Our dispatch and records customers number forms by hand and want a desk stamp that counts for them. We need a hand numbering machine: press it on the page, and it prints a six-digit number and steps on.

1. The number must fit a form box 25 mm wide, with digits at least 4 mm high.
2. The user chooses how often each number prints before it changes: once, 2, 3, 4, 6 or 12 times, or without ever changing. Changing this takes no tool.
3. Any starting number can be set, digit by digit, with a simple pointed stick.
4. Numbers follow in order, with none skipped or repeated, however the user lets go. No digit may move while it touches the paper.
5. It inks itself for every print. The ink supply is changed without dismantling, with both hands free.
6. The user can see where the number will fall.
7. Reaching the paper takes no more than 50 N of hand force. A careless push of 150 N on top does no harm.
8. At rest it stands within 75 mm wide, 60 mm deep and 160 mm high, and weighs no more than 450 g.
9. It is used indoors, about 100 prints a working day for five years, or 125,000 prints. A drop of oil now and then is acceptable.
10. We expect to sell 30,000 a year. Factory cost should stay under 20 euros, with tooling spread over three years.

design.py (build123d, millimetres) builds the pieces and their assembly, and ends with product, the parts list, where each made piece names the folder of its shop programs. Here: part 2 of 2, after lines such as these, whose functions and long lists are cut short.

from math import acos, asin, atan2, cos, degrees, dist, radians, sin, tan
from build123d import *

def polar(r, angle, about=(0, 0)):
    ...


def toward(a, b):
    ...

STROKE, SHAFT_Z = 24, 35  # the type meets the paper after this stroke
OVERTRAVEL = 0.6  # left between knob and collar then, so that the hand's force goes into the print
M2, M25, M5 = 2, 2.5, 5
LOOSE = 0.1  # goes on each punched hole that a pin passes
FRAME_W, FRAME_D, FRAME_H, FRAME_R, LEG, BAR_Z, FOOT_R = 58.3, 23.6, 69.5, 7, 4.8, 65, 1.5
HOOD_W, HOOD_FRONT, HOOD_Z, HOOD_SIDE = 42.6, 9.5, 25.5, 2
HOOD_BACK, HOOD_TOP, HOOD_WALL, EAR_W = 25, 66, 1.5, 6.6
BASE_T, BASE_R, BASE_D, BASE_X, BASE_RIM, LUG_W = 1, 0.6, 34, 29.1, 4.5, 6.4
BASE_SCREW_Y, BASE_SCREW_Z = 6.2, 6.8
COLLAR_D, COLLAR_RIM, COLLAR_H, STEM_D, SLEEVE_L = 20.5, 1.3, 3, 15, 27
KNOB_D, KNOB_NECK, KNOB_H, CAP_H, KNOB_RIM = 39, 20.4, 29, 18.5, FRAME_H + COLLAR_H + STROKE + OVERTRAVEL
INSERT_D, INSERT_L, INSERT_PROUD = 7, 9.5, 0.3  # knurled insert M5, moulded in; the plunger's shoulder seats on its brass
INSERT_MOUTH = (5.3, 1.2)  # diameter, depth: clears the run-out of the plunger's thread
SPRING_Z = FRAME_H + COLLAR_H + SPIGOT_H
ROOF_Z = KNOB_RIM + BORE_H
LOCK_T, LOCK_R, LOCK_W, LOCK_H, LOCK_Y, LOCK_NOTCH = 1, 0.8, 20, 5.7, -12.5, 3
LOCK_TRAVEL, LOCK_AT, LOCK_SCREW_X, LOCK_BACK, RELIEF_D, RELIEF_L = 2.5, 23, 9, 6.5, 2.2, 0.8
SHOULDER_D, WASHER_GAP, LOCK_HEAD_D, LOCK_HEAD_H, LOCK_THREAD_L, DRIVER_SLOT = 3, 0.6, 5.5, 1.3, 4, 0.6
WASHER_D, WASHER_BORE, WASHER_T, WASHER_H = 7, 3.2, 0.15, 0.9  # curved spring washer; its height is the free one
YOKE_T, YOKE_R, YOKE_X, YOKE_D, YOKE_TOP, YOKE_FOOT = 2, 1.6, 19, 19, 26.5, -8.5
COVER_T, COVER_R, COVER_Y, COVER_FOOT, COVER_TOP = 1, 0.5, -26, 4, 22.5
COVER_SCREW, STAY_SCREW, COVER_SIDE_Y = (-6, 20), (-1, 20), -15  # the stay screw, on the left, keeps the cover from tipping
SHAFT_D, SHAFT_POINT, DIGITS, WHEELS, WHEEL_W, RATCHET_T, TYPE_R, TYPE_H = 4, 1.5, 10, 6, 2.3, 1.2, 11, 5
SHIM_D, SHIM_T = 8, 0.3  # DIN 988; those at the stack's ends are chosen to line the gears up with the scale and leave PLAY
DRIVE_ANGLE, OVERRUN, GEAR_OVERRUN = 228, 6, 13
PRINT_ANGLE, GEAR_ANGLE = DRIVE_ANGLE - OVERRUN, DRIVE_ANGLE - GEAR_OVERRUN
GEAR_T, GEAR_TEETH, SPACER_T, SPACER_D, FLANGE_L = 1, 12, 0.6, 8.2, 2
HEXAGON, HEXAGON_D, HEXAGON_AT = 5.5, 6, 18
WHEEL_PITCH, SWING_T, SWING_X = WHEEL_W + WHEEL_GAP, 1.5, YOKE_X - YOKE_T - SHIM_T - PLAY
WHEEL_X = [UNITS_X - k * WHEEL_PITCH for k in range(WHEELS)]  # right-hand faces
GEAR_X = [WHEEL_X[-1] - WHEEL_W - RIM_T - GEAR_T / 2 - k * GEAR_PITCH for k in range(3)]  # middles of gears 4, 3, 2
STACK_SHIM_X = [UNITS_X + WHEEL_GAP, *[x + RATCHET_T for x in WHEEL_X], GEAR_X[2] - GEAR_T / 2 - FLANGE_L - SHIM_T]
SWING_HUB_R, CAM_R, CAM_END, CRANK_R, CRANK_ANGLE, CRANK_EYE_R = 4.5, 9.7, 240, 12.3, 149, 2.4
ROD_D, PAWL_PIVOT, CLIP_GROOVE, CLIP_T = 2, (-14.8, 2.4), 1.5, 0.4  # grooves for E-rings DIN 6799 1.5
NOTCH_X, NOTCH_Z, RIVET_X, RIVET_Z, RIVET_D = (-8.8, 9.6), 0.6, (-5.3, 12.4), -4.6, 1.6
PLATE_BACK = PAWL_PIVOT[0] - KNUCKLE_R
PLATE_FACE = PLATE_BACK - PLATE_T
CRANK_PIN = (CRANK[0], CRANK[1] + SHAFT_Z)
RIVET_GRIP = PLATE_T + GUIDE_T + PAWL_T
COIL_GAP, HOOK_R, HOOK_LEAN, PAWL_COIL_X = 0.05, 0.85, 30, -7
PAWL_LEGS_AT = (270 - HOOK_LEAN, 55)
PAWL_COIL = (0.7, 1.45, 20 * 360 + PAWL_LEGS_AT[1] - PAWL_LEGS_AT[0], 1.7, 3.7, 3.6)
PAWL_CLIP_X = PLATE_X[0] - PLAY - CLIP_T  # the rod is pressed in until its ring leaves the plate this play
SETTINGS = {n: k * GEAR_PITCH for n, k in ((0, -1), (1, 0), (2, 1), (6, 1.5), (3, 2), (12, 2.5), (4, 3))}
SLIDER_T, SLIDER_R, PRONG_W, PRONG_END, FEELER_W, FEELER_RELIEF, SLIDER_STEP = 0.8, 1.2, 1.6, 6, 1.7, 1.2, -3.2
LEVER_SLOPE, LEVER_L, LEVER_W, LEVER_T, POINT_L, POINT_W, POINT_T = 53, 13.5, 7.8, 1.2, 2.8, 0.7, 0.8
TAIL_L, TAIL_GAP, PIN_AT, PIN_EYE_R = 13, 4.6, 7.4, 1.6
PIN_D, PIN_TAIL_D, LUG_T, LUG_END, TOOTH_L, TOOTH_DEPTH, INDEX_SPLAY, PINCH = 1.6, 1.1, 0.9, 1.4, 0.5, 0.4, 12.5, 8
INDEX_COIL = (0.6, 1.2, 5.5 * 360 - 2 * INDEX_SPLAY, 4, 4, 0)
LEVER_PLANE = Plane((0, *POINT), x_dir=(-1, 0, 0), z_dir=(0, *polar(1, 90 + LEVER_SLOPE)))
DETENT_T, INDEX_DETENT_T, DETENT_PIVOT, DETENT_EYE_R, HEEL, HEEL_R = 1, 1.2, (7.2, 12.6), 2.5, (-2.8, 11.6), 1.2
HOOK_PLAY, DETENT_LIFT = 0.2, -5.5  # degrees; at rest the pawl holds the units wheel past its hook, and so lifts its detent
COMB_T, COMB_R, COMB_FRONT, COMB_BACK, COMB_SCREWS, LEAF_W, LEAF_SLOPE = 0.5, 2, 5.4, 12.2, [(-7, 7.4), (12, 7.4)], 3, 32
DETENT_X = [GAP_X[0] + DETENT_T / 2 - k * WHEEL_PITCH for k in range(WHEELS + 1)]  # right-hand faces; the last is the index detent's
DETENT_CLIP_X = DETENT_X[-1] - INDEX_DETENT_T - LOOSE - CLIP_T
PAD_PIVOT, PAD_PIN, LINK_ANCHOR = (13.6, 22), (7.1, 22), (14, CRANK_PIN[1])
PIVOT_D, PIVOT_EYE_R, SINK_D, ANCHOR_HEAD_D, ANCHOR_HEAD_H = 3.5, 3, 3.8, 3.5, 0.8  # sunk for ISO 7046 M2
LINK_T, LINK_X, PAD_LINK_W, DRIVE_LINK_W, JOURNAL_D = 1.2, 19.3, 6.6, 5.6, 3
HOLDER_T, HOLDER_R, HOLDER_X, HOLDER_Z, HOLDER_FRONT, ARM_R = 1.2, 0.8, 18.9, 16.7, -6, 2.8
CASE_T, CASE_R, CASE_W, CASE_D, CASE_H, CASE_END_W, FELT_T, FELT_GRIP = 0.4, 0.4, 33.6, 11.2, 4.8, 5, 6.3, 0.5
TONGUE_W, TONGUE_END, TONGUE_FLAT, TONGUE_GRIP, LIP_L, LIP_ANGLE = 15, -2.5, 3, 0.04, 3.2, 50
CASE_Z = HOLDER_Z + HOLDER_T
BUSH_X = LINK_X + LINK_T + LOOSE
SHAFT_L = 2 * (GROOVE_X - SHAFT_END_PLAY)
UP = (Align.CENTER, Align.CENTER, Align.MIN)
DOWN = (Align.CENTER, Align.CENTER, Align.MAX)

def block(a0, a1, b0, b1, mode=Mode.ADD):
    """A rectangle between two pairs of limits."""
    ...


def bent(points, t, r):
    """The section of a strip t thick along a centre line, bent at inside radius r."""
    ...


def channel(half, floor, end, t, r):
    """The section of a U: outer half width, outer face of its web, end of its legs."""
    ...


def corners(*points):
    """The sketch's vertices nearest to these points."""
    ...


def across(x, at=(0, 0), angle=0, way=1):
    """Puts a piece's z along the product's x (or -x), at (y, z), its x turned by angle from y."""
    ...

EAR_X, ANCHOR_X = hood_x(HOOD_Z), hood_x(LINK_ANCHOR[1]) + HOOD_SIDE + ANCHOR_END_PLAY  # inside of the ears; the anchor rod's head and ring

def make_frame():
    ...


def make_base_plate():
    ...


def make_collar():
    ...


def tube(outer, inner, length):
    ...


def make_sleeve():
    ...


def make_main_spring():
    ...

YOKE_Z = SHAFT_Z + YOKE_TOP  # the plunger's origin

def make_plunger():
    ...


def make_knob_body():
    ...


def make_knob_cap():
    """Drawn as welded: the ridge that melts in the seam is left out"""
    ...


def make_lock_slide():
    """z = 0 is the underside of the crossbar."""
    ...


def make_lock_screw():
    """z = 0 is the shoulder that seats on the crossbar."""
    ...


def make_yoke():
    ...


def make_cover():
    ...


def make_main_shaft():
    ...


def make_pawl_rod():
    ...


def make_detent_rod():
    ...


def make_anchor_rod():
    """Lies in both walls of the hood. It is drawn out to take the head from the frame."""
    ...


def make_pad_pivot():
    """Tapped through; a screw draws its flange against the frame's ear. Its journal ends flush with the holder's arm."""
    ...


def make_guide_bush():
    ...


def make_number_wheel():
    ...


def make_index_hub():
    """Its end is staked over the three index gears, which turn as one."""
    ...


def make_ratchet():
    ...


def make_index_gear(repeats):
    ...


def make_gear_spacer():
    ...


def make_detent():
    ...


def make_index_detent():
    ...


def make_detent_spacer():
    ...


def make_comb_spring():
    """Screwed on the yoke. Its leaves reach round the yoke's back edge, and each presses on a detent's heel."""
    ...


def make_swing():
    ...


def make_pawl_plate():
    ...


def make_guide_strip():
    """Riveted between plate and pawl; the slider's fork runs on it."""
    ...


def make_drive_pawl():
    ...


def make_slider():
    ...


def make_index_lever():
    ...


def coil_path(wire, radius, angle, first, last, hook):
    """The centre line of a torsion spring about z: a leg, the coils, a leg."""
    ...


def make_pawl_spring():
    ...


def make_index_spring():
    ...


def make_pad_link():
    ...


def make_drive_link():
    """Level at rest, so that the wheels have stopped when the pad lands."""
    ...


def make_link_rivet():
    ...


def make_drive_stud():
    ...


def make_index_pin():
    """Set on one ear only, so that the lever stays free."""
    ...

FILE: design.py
def make_pad_holder():
    back = CASE_D / 2 - CASE_T - CASE_R
    with BuildPart() as part:
        with BuildSketch(Plane.XZ):
            add(channel(HOLDER_X, HOLDER_Z, PAD_PIVOT[1] + 2 * PIVOT_EYE_R, HOLDER_T, HOLDER_R))
        extrude(amount=HOOD_BACK, both=True)
        with BuildSketch(Plane.YZ):
            block(HOLDER_FRONT, back, HOLDER_Z, PAD_PIVOT[1] + ARM_R)
            fillet(corners((HOLDER_FRONT, PAD_PIVOT[1] + ARM_R)), 1.5)
            SlotCenterPoint((PAD_PIN[0], PAD_PIVOT[1]), PAD_PIVOT, 2 * ARM_R)
            with Locations(PAD_PIN):
                Circle((ROD_D + LOOSE) / 2, mode=Mode.SUBTRACT)
            with Locations(PAD_PIVOT):
                Circle(PIVOT_EYE_R)
                Circle(PIVOT_D / 2, mode=Mode.SUBTRACT)
        extrude(amount=HOLDER_X, both=True, mode=Mode.INTERSECT)
    return part.part


def make_pad_case():
    """z = 0 is the top of the holder. The tongue wraps the holder's back edge and grips it from below; free, it stands 0.3 closer."""
    x, y, t = CASE_W / 2 - CASE_T - CASE_R, CASE_D / 2 - CASE_T - CASE_R, CASE_T
    with BuildPart() as part:
        with BuildSketch(Plane.YZ):
            add(channel(CASE_D / 2, 0, CASE_H, t, CASE_R))
        extrude(amount=x, both=True)
        fillet(edges().filter_by(Axis.Y).group_by(Axis.Z)[-1], 1.5)
        with BuildSketch():
            block(-TONGUE_W / 2 - 1, TONGUE_W / 2 + 1, y, CASE_D)
        extrude(amount=CASE_H, mode=Mode.SUBTRACT)
        with BuildSketch(Plane.XZ):
            add(channel(CASE_W / 2, 0, CASE_H, t, CASE_R))
        extrude(amount=CASE_END_W / 2, both=True)
        with BuildSketch(Plane.YZ):
            back, under = CASE_D / 2 - t / 2, -HOLDER_T - t / 2
            knee = (TONGUE_END, under + TONGUE_GRIP)
            heel, tip = polar(TONGUE_FLAT, 0, knee), polar(LIP_L, 180 + LIP_ANGLE, knee)
            add(bent([(0, t / 2), (back, t / 2), (back, under - 0.2), heel, knee, tip], t, CASE_R))
        extrude(amount=TONGUE_W / 2, both=True)
        fillet(edges().filter_by(lambda e: e.length < t + 0.01).group_by(Axis.Z)[0], 1)
    return part.part


def make_felt_pad():
    """Drawn free: the case's walls squeeze it, and so does the type."""
    with BuildPart() as part:
        with BuildSketch():
            RectangleRounded(CASE_W - 2 * CASE_T + FELT_GRIP, CASE_D - 2 * CASE_T + FELT_GRIP, 0.5)
        extrude(amount=FELT_T)
    return part.part


# Standard parts
def pan_screw(d, length, head_d, head_h):
    with BuildPart() as part:
        Cylinder(head_d / 2, head_h, align=UP)
        fillet(edges().group_by(Axis.Z)[-1], 0.55 * head_h)
        Cylinder(d / 2, length, align=DOWN)
        with BuildSketch(Plane.XY.offset(head_h)), PolarLocations(0, 2, angular_range=180):
            Rectangle(d, d / 5)
        extrude(amount=-head_h / 2, mode=Mode.SUBTRACT)
    return part.part


def sunk_screw(d, length, head_d):
    with BuildPart() as part:
        Cone(d / 2, head_d / 2, (head_d - d) / 2, align=DOWN)
        Cylinder(d / 2, length, align=DOWN)
        with BuildSketch(), PolarLocations(0, 2, angular_range=180):
            Rectangle(d, d / 5)
        extrude(amount=-d / 3, mode=Mode.SUBTRACT)
    return part.part


def knob_insert():
    """z = 0 is the face that seats on the plunger. Its knurl is left off"""
    with BuildPart() as part:
        add(tube(INSERT_D, M5, INSERT_L))
        Cylinder(INSERT_MOUTH[0] / 2, INSERT_MOUTH[1], align=UP, mode=Mode.SUBTRACT)
    return part.part


def solid_rivet(d, grip):
    with BuildPart() as part:
        with BuildSketch(Plane.XZ):
            with BuildLine():
                TangentArc((0, 0.6 * d), (0.875 * d, 0), tangent=(1, 0))
                Polyline((0.875 * d, 0), (d / 2, 0), (d / 2, -grip / 2), (0, -grip / 2), (0, 0.6 * d))
            make_face()
        revolve()
        mirror(about=Plane.XY.offset(-grip / 2))
    return part.part


def curved_washer():
    """As fitted, a third flatter than free: its crown lies under the screw's head, and its two edges press on the slide."""
    rise = WASHER_GAP - WASHER_T
    radius = (WASHER_D**2 / 4 + rise**2) / (2 * rise)
    with BuildPart() as part:
        with BuildSketch(Plane.YZ), Locations((0, rise - radius)):
            Circle(radius + WASHER_T)
            Circle(radius, mode=Mode.SUBTRACT)
        extrude(amount=WASHER_D, both=True)
        add(Pos(0, 0, -1) * tube(WASHER_D, WASHER_BORE, 3), mode=Mode.INTERSECT)
    return part.part


def e_ring():
    with BuildPart() as part:
        add(tube(4, CLIP_GROOVE, CLIP_T))
        Box(4, 0.85 * CLIP_GROOVE, 1, align=(Align.MIN, Align.CENTER, Align.CENTER), mode=Mode.SUBTRACT)
    return part.part


def swung(depth):
    """How far the drive link has turned the swing back when the head is so far down."""
    anchor = (LINK_ANCHOR[0], LINK_ANCHOR[1] - SHAFT_Z + depth)
    reach, length = dist((0, 0), anchor), dist(CRANK_PIN, LINK_ANCHOR)
    return CRANK_ANGLE - toward((0, 0), anchor) - degrees(acos((CRANK_R**2 + reach**2 - length**2) / (2 * CRANK_R * reach)))


def one_print(*hooks):
    """Down: the units wheel falls back on its hook. Up: the pawl takes these wheels from their hooks' angles one tooth further."""
    steps = [{"move": {"press": 5}, "seconds": 0.3, "steady": True}, {"move": {"press": STROKE, "wheel 1": hooks[0]}, "seconds": 1.2, "steady": True}]
    for depth in (23, 18, 13, 8, 4, 0):
        driven = max(360 / DIGITS + OVERRUN + 0.6 - swung(depth), 0)
        wheels = {f"wheel {k + 1}": round(hook + driven, 2) for k, hook in enumerate(hooks)}
        steps.append({"move": {"press": depth, **wheels}, "seconds": 0.4, "steady": True})
    return steps


if __name__ == "__main__":
    head = Pos(0, 0, SHAFT_Z)
    lever = head * LEVER_PLANE.location
    pawl_coil = head * across(PAWL_COIL_X, PAWL_PIVOT, PAWL_LEGS_AT[0])
    index_coil = lever * across(-(INDEX_COIL[0] + COIL_GAP) * INDEX_COIL[2] / 720, (PIN_AT, -TAIL_GAP / 2), 90 + INDEX_SPLAY)
    number = [9, 1, 0, 0, 0, 0]  # the digits that print, units first
    wheel_places = [head * across(x, angle=(PRINT_ANGLE if k else DRIVE_ANGLE) + number[k] * 360 / DIGITS) for k, x in enumerate(WHEEL_X)]
    lifts = [DETENT_LIFT] + [0] * WHEELS
    detent_places = [head * across(x, DETENT_PIVOT, lift) * Pos(DETENT_PIVOT).inverse() for x, lift in zip(DETENT_X, lifts)]
    gear_places = [head * across(x - GEAR_T / 2, angle=GEAR_ANGLE + 360 / GEAR_TEETH) for x in GEAR_X]  # on their hook
    sides = (1, -1)
    wheel, ratchet, detent, pad_link, link_rivet = make_number_wheel(), make_ratchet(), make_detent(), make_pad_link(), make_link_rivet()
    bush, lock_screw, clip, pad_pivot, detent_spacer = make_guide_bush(), make_lock_screw(), e_ring(), make_pad_pivot(), make_detent_spacer()
    base_screw, head_screw, pivot_screw = pan_screw(M25, 8, 5, 2.1), pan_screw(M2, 3, 4, 1.6), sunk_screw(M2, 5, SINK_D)

    pawl_rivet, spacer, spring_washer, shim = solid_rivet(RIVET_D, RIVET_GRIP), make_gear_spacer(), curved_washer(), tube(SHIM_D, SHAFT_D, SHIM_T)
    clip_places = [head * across(PAWL_CLIP_X, PAWL_PIVOT), head * across(DETENT_CLIP_X, DETENT_PIVOT), across(-ANCHOR_X, LINK_ANCHOR, way=-1)]

    assembly = Compound(children=[
        Pos(0, 0, 0) * make_frame(),  # Frame-1
        Pos(0, 0, 0) * make_base_plate(),  # Base plate-1
        *[across(s * (BASE_X + BASE_T), (y, BASE_SCREW_Z), way=s) * base_screw for s in sides for y in (-BASE_SCREW_Y, BASE_SCREW_Y)],  # Base screw
        Pos(0, 0, FRAME_H) * make_collar(),  # Collar-1
        Pos(0, 0, FRAME_H + COLLAR_H) * make_sleeve(),  # Sleeve-1

        Pos(0, 0, SPRING_Z) * make_main_spring(),  # Main spring-1
        Pos(0, 0, YOKE_Z) * make_plunger(),  # Plunger-1
        Pos(0, 0, KNOB_RIM) * make_knob_body(),  # Knob body-1
        Pos(0, 0, KNOB_RIM + KNOB_H) * make_knob_cap(),  # Knob cap-1
        Pos(0, 0, ROOF_Z - INSERT_PROUD) * knob_insert(),  # Insert-1
        Pos(0, 0, BAR_Z) * make_lock_slide(),  # Lock slide-1
        *[Location((s * LOCK_SCREW_X, 0, BAR_Z), (180, 0, 0)) * lock_screw for s in sides],  # Lock screw
        *[Location((s * LOCK_SCREW_X, 0, BAR_Z - LOCK_T), (180, 0, 0)) * spring_washer for s in sides],  # Spring washer
        head * make_yoke(),  # Yoke-1
        head * make_cover(),  # Cover-1
        *[head * across(s * (YOKE_X + COVER_T), at, way=s) * head_screw for s, at in ((1, COVER_SCREW), (-1, COVER_SCREW), (-1, STAY_SCREW))],  # Cover screw
        head * across(-SHAFT_L / 2) * make_main_shaft(),  # Main shaft-1
        *[head * across(s * BUSH_X, way=s) * bush for s in sides],  # Guide bush
        *[head * across(x) * shim for x in (*STACK_SHIM_X, SWING_X, -SWING_X - SHIM_T)],  # Shim
        *[place * wheel for place in wheel_places],  # Number wheel
        *[place * ratchet for place in wheel_places],  # Ratchet
        gear_places[0] * make_index_gear(4),  # Index gear four-1
        gear_places[1] * make_index_gear(3),  # Index gear three-1
        gear_places[2] * make_index_gear(2),  # Index gear two-1
        *[place * Pos(0, 0, GEAR_T) * spacer for place in gear_places[1:]],  # Gear spacer
        gear_places[2] * Rot(0, 0, HEXAGON_AT) * make_index_hub(),  # Index hub-1
        *[place * detent for place in detent_places[:-1]],  # Detent
        detent_places[-1] * make_index_detent(),  # Index detent-1
        *[head * across(x + LOOSE / 2, DETENT_PIVOT) * detent_spacer for x in DETENT_X[1:]],  # Detent spacer
        head * across(YOKE_X, DETENT_PIVOT, way=-1) * make_detent_rod(),  # Detent rod-1
        *[place * clip for place in clip_places],  # E-ring
        head * make_comb_spring(),  # Comb spring-1
        *[head * Pos(*at, YOKE_TOP + COMB_T) * head_screw for at in COMB_SCREWS],  # Comb screw
        head * make_swing(),  # Swing-1
        head * across(-SWING_X, PAWL_PIVOT) * make_pawl_rod(),  # Pawl rod-1
        pawl_coil * make_pawl_spring(),  # Pawl spring-1
        head * make_pawl_plate(),  # Pawl plate-1
        head * Location((sum(RIVET_X) / 2, PLATE_BACK, RIVET_Z), (-90, 0, 0)) * make_guide_strip(),  # Guide strip-1
        head * make_drive_pawl(),  # Drive pawl-1
        *[head * Location((x, PLATE_FACE, RIVET_Z), (90, 0, 0)) * pawl_rivet for x in RIVET_X],  # Pawl rivet
        head * make_slider(),  # Slider-1
        lever * make_index_lever(),  # Index lever-1
        lever * across(SLIDER_T - LEVER_W / 2, (PIN_AT, -TAIL_GAP / 2)) * make_index_pin(),  # Index pin-1
        index_coil * make_index_spring(),  # Index spring-1
        across(LINK_X, CRANK_PIN, toward(CRANK_PIN, LINK_ANCHOR)) * make_drive_link(),  # Drive link-1
        across(SWING_X, CRANK_PIN) * make_drive_stud(),  # Drive stud-1
        across(ANCHOR_X + ANCHOR_HEAD_H, LINK_ANCHOR, way=-1) * make_anchor_rod(),  # Anchor rod-1
        *[across(s * EAR_X, PAD_PIVOT, way=-s) * pad_pivot for s in sides],  # Pad pivot
        *[across(s * (EAR_X + HOOD_SIDE), PAD_PIVOT, way=s) * pivot_screw for s in sides],  # Pivot screw
        *[across(s * LINK_X, (0, SHAFT_Z), toward((0, SHAFT_Z), PAD_PIN), s) * pad_link for s in sides],  # Pad link
        *[across(s * HOLDER_X, PAD_PIN, way=s) * link_rivet for s in sides],  # Link rivet
        Pos(0, 0, 0) * make_pad_holder(),  # Pad holder-1
        Pos(0, 0, CASE_Z) * make_pad_case(),  # Pad case-1
        Pos(0, 0, CASE_Z + CASE_T) * make_felt_pad(),  # Felt pad-1
    ])

    def copies(name, count):
        return [f"{name}-{k + 1}" for k in range(count)]

    def made(name, material, finish, **more):
        return {name: {"folder": name.lower().replace(" ", "_"), "material": material, "finish": finish, **more}}

    def hinge(name, on, at, x=0, **more):
        return {"name": name, "type": "hinge", "on": on, "moves": name, "at": [x, *at], "axis": [1, 0, 0], **more}

    def risen(at):
        return at[0], at[1] + SHAFT_Z

    def tips(place, sizes):
        return [list((place * Pos(tip)).position) for tip in coil_path(*sizes)[1]]

    def put(way, travel, *names):
        return [{"put": [name], "from": list(way), "travel": travel} for name in names]

    def group(name, first, *steps):
        return {"group": name, "steps": [{"put": [first]}, *[step for some in steps for step in some]]}

    DC01, S355, C45, C10C = "steel DC01", "structural steel S355", "steel C45", "cold-heading steel C10C"
    BORON, STRIP, NICKEL, BLACK = "bolt steel 23MnB4", "spring steel", "nickel", "blackened steel"
    RIGHT, LEFT, BACK, FRONT, ABOVE, BELOW = (1, 0, 0), (-1, 0, 0), (0, 1, 0), (0, -1, 0), (0, 0, 1), (0, 0, -1)
    GEARS = ["Index gear four-1", "Index gear three-1", "Index gear two-1"]
    CLUSTER = [GEARS[2], "Gear spacer-2", GEARS[1], "Gear spacer-1", GEARS[0]]  # as stacked on the index hub
    TOOTHED = copies("Ratchet", WHEELS) + GEARS[:1]
    DETENTS = copies("Detent", WHEELS) + ["Index detent-1"]
    SHIMS, DETENT_SPACERS = copies("Shim", len(STACK_SHIM_X) + 2), copies("Detent spacer", WHEELS)
    SPINNERS = [f"wheel {k + 1}" for k in range(WHEELS)] + ["index gears"]
    shaft, pin = (0, SHAFT_Z), (lever * Pos(0, PIN_AT, -TAIL_GAP / 2)).position
    pawl_tips, index_tips = tips(pawl_coil, PAWL_COIL), tips(index_coil, INDEX_COIL)

    product = {
        "name": "Hand numbering machine",
        "yearly": 30000,
        "pieces": {
            **made("Frame", "zinc", "chrome"), **made("Base plate", DC01, "chrome"),
            **made("Collar", "brass C360", "chrome"), **made("Sleeve", "mild steel S235", "chrome"),
            **made("Main spring", STRIP, BLACK), **made("Plunger", C10C, NICKEL, set=True),
            **made("Knob body", "ABS", "black plastic"), **made("Knob cap", "ABS", "black plastic"),
            **made("Lock slide", S355, "chrome"), **made("Lock screw", C10C, BLACK),
            **made("Yoke", S355, NICKEL), **made("Cover", DC01, "chrome"),
            **made("Main shaft", C45, BLACK), **made("Guide bush", "acetal (POM)", "black plastic"),
            **made("Number wheel", "brass C260", "black nickel"), **made("Ratchet", STRIP, BLACK),
            **made("Index gear four", STRIP, BLACK), **made("Index gear three", STRIP, BLACK), **made("Index gear two", STRIP, BLACK),
            **made("Gear spacer", DC01, BLACK), **made("Index hub", C10C, BLACK, set=True),
            **made("Detent", STRIP, BLACK), **made("Index detent", STRIP, BLACK), **made("Detent spacer", "acetal (POM)", "black plastic"),
            **made("Detent rod", BORON, BLACK), **made("Comb spring", STRIP, BLACK, flexible=True),
            **made("Swing", DC01, BLACK), **made("Pawl rod", BORON, BLACK), **made("Pawl spring", STRIP, BLACK, flexible=True),
            **made("Pawl plate", DC01, NICKEL), **made("Guide strip", DC01, NICKEL), **made("Drive pawl", C45, NICKEL),
            **made("Slider", C45, BLACK), **made("Index lever", "alloy steel 42CrMo4", NICKEL),
            **made("Index pin", C10C, NICKEL, set=True), **made("Index spring", STRIP, BLACK, flexible=True),
            **made("Drive link", C45, BLACK), **made("Drive stud", C10C, BLACK, set=True), **made("Anchor rod", BORON, BLACK),
            **made("Pad link", DC01, NICKEL), **made("Link rivet", C10C, NICKEL, set=True), **made("Pad pivot", C10C, NICKEL),
            **made("Pad holder", DC01, "chrome"), **made("Felt pad", "felt", "black felt"),
            **made("Pad case", "stainless steel 304", "stainless steel", flexible=True),  # only its tongue springs
            # The screws go in with removable thread locker, the knob goes on dry, and the pivots are oiled; these are no pieces
            "Base screw": {"bought": "ISO7045 M2.5x8", "finish": NICKEL},
            "Cover screw": {"bought": "ISO7045 M2x3", "finish": BLACK}, "Comb screw": {"bought": "ISO7045 M2x3", "finish": BLACK},
            "Pivot screw": {"bought": "countersunk screw ISO 7046 M2 x 5", "material": "steel", "finish": NICKEL,
                            "threads": [{"male": True, "d": M2, "pitch": 0.4, "from": [0, 0, -1.2], "to": [0, 0, -5]}]},
            "Insert": {"bought": f"knurled insert for moulding in, M5, {INSERT_D} x {INSERT_L}", "material": "brass C360", "finish": "brass",
                       "threads": [{"male": False, "d": M5, "pitch": 0.8, "from": [0, 0, INSERT_MOUTH[1]], "to": [0, 0, INSERT_L]}]},
            "E-ring": {"bought": "DIN6799 1.5"},
            "Shim": {"bought": f"shim ring DIN 988 {SHAFT_D} x {SHIM_D} x {SHIM_T}", "material": STRIP, "finish": "steel"},
            "Spring washer": {"bought": f"curved spring washer {WASHER_BORE} x {WASHER_D} x {WASHER_T}, {WASHER_H} high", "material": STRIP, "finish": BLACK, "flexible": True},
            "Pawl rivet": {"bought": f"RIVET {RIVET_D}x{RIVET_GRIP:g}", "finish": NICKEL},
        },
        "bodies": {
            "frame": ["Frame-1", "Main spring-1"],
            # Shaft, bushes, shims and spacers are free to turn, and are trapped; each spring is listed with one of its two seats
            "head": ["Plunger-1", "Knob body-1", "Knob cap-1", "Insert-1", "Yoke-1", "Cover-1", "Main shaft-1", "Detent rod-1", "Comb spring-1", "E-ring-2",
                     *copies("Cover screw", 3), *copies("Comb screw", 2), *copies("Guide bush", 2), *SHIMS, *DETENT_SPACERS],
            "lock": ["Lock slide-1"],
            "swing": ["Swing-1", "Pawl rod-1", "Drive stud-1", "E-ring-1", "Pawl spring-1"],
            "drive link": ["Drive link-1"],
            "pawl": ["Pawl plate-1", "Guide strip-1", "Drive pawl-1", *copies("Pawl rivet", 2)],
            "selector": ["Slider-1", "Index pin-1", "Index spring-1"],
            "index lever": ["Index lever-1"],
            "pad": ["Pad holder-1", "Pad case-1", "Felt pad-1", *copies("Link rivet", 2)],
            "right link": ["Pad link-1"], "left link": ["Pad link-2"],
            **{f"wheel {k + 1}": [f"Ratchet-{k + 1}", f"Number wheel-{k + 1}"] for k in range(WHEELS)},
            "index gears": ["Index hub-1", *CLUSTER],
            **{f"detent {k + 1}": [copy] for k, copy in enumerate(DETENTS)},
        },
        "joins": [
            ["Collar-1", "Frame-1", "press"], ["Sleeve-1", "Collar-1", "press"],
            ["Plunger-1", "Yoke-1", "stake"], ["Knob body-1", "Insert-1", "overmould"], ["Knob cap-1", "Knob body-1", "weld"],  # ultrasonic
            ["Detent rod-1", "Yoke-1", "press"], ["Pawl rod-1", "Swing-1", "press"], ["Drive stud-1", "Swing-1", "stake"],
            *[[a, b, "press"] for a, b in zip(copies("Number wheel", WHEELS), copies("Ratchet", WHEELS))],
            ["Index hub-1", GEARS[0], "stake"], ["Index pin-1", "Slider-1", "stake"],
            *[[copy, "Pad holder-1", "stake"] for copy in copies("Link rivet", 2)],
            ["Pad case-1", "Pad holder-1", "clamp"], ["Felt pad-1", "Pad case-1", "press"],
        ],
        "joints": [
            # In use the paper ends the stroke at STROKE, before the knob meets the collar
            {"name": "press", "type": "slide", "on": "frame", "moves": "head", "at": [0, 0, BAR_Z], "axis": [0, 0, -1], "range": [0, STROKE + OVERTRAVEL]},
            {"name": "lock", "type": "slide", "on": "frame", "moves": "lock", "at": [0, 0, BAR_Z - LOCK_T / 2], "axis": [1, 0, 0],
             "range": [0, LOCK_TRAVEL], "after": {"press": LOCK_AT}, "holds_by": ["Spring washer-1", "Lock slide-1"]},
            # These five follow the stroke through the loops and don't turn all round: the swing goes 50 degrees, the pad 101
            hinge("swing", "head", shaft), hinge("drive link", "swing", CRANK_PIN, LINK_X),
            hinge("pad", "frame", PAD_PIVOT), hinge("right link", "pad", PAD_PIN, LINK_X), hinge("left link", "pad", PAD_PIN, -LINK_X),
            hinge("pawl", "swing", risen(PAWL_PIVOT), range=[-9, 21]),  # from lifted by hand to past the full carry; it has no stops of its own
            # The hand that pinches the lever also lifts the pawl plate by 8 degrees, so that the feeler passes over gears and cam
            {"name": "selector", "type": "slide", "on": "pawl", "moves": "selector", "at": [0, *risen((PLATE_BACK, RIVET_Z))], "axis": [1, 0, 0],
             "range": [SETTINGS[0], SETTINGS[4]], "after": {"index lever": PINCH}, "holds_by": ["Index lever-1", "Pawl plate-1"]},
            hinge("index lever", "selector", (pin.Y, pin.Z), range=[0, PINCH]),
            # They turn forward only. The stylus sets the wheels; in use the fingers drive them, and the feeler the gears
            *[hinge(name, "head", shaft, x, holds_by=[a, b]) for name, x, a, b in zip(SPINNERS, DETENT_X, DETENTS, TOOTHED)],
            *[hinge(f"detent {k + 1}", "head", risen(DETENT_PIVOT), x, range=[-11 - lift, 0.5 - lift])  # the ratchet sets both ends
              for k, (x, lift) in enumerate(zip(DETENT_X, lifts))],
        ],
        "loops": [
            {"between": ["drive link", "frame"], "at": [LINK_X, *LINK_ANCHOR], "axis": [1, 0, 0]},
            {"between": ["right link", "head"], "at": [LINK_X, *shaft], "axis": [1, 0, 0]},
            {"between": ["left link", "head"], "at": [-LINK_X, *shaft], "axis": [1, 0, 0]},
        ],
        "followers": [
            {"joint": "pawl", "between": ["Drive pawl-1", *copies("Ratchet", 2)], "toward": 1},
            *[{"joint": f"detent {k + 1}", "between": [a, b], "toward": 1} for k, (a, b) in enumerate(zip(DETENTS, TOOTHED))],
        ],
        "stops": [
            {"joint": "press", "at": 0, "between": ["Plunger-1", "Lock slide-1"]},
            {"joint": "press", "at": STROKE + OVERTRAVEL, "between": ["Knob body-1", "Collar-1"]},
            *[{"joint": "lock", "at": at, "between": ["Lock slide-1", "Lock screw-1"]} for at in (0, LOCK_TRAVEL)],
            {"joint": "selector", "at": SETTINGS[0], "between": ["Slider-1", "Swing-1"]},
            {"joint": "selector", "at": SETTINGS[4], "between": ["Slider-1", "Guide strip-1"]},
            {"joint": "index lever", "at": 0, "between": ["Index lever-1", "Pawl plate-1"]},
            {"joint": "index lever", "at": PINCH, "between": ["Index lever-1", "Slider-1"]},
        ],
        "springs": [
            {"copy": "Main spring-1", "from": ["frame", [0, 0, SPRING_Z]], "to": ["head", [0, 0, ROOF_Z]]},
            {"copy": "Pawl spring-1", "from": ["pawl", pawl_tips[0]], "to": ["swing", pawl_tips[1]]},
            {"copy": "Index spring-1", "from": ["index lever", index_tips[0]], "to": ["selector", index_tips[1]]},
        ],
        "bends": [["Comb spring-1", copy] for copy in DETENTS],  # one leaf on each detent's heel

        "order": [
            *[group(f"wheel {k + 1}", f"Number wheel-{k + 1}", put(RIGHT, 5, f"Ratchet-{k + 1}")) for k in range(WHEELS)],
            group("index gears", "Index hub-1", put(RIGHT, 8, *CLUSTER)),
            group("pawl", "Pawl plate-1", put(BACK, 15, "Guide strip-1"), put(LEFT, 35, "Slider-1"), put(BACK, 15, "Drive pawl-1"),
                  put(FRONT, 8, *copies("Pawl rivet", 2)), put(LEVER_PLANE.z_dir, 12, "Index spring-1", "Index lever-1"), put(LEFT, 12, "Index pin-1")),
            group("swing", "Swing-1", put(RIGHT, 10, "Drive link-1", "Drive stud-1"), put(FRONT, 25, "@pawl", "Pawl spring-1"),
                  put(LEFT, 40, "Pawl rod-1"), put(FRONT, 10, "E-ring-1"),
                  put(BACK, 30, *[f"@{name}" for name in SPINNERS], *SHIMS)),  # on a short dummy shaft, which the main shaft pushes out
            group("pad case", "Pad case-1", put(ABOVE, 10, "Felt pad-1")),
            group("pad", "Pad holder-1", put(RIGHT, 10, "Pad link-1", "Link rivet-1", "Pad pivot-1"), put(LEFT, 10, "Pad link-2", "Link rivet-2", "Pad pivot-2"),
                  put(BACK, 25, "@pad case")),
            group("head", "Yoke-1", put(ABOVE, 10, "Plunger-1"), put(FRONT, 35, "@swing"), put(BELOW, 20, "@pad"), put(LEFT, 55, "Main shaft-1"),
                  [{"put": [copy], "path": [[0, 0, 3], [0, 25, 0]]} for copy in DETENTS], put(BACK, 10, *DETENT_SPACERS),
                  put(RIGHT, 45, "Detent rod-1"), put(BACK, 10, "E-ring-2"),
                  put((0, *polar(1, LEAF_SLOPE)), 25, "Comb spring-1"), put(ABOVE, 10, *copies("Comb screw", 2)), put(FRONT, 30, "Cover-1"),
                  put(RIGHT, 10, "Guide bush-1", "Cover screw-1"), put(LEFT, 10, "Guide bush-2", "Cover screw-2", "Cover screw-3")),
            group("knob", "Insert-1", put(BELOW, 12, "Knob body-1"), put(ABOVE, 12, "Knob cap-1")),  # the body is moulded round the insert
            {"put": ["Frame-1"]}, *put(ABOVE, 10, "Collar-1", "Sleeve-1"),
            *put(BELOW, 70, "Lock slide-1", *copies("Spring washer", 2), *copies("Lock screw", 2)), *put(BELOW, 135, "@head"),
            *put(RIGHT, 15, "Pivot screw-1"), *put(LEFT, 15, "Pivot screw-2"), *put(RIGHT, 55, "Anchor rod-1"), *put(ABOVE, 10, "E-ring-3"),
            *put(ABOVE, 60, "Main spring-1", "@knob"),  # the knob is screwed on
            *put(BELOW, 15, "Base plate-1"), *put(RIGHT, 12, *copies("Base screw", 4)[:2]), *put(LEFT, 12, *copies("Base screw", 4)[2:]),
        ],
        "show": [*[{"move": move, "seconds": 0.5} for move in ({"index lever": PINCH}, {"selector": SETTINGS[4]}, {"selector": 0}, {"index lever": 0})],
                 *one_print(-OVERRUN, 0)],
        "spec": {"size": [64, 53, 146], "grams": 365, "loads": [{"on": "Knob cap-1", "newtons": 150, "way": BELOW}]},
    }
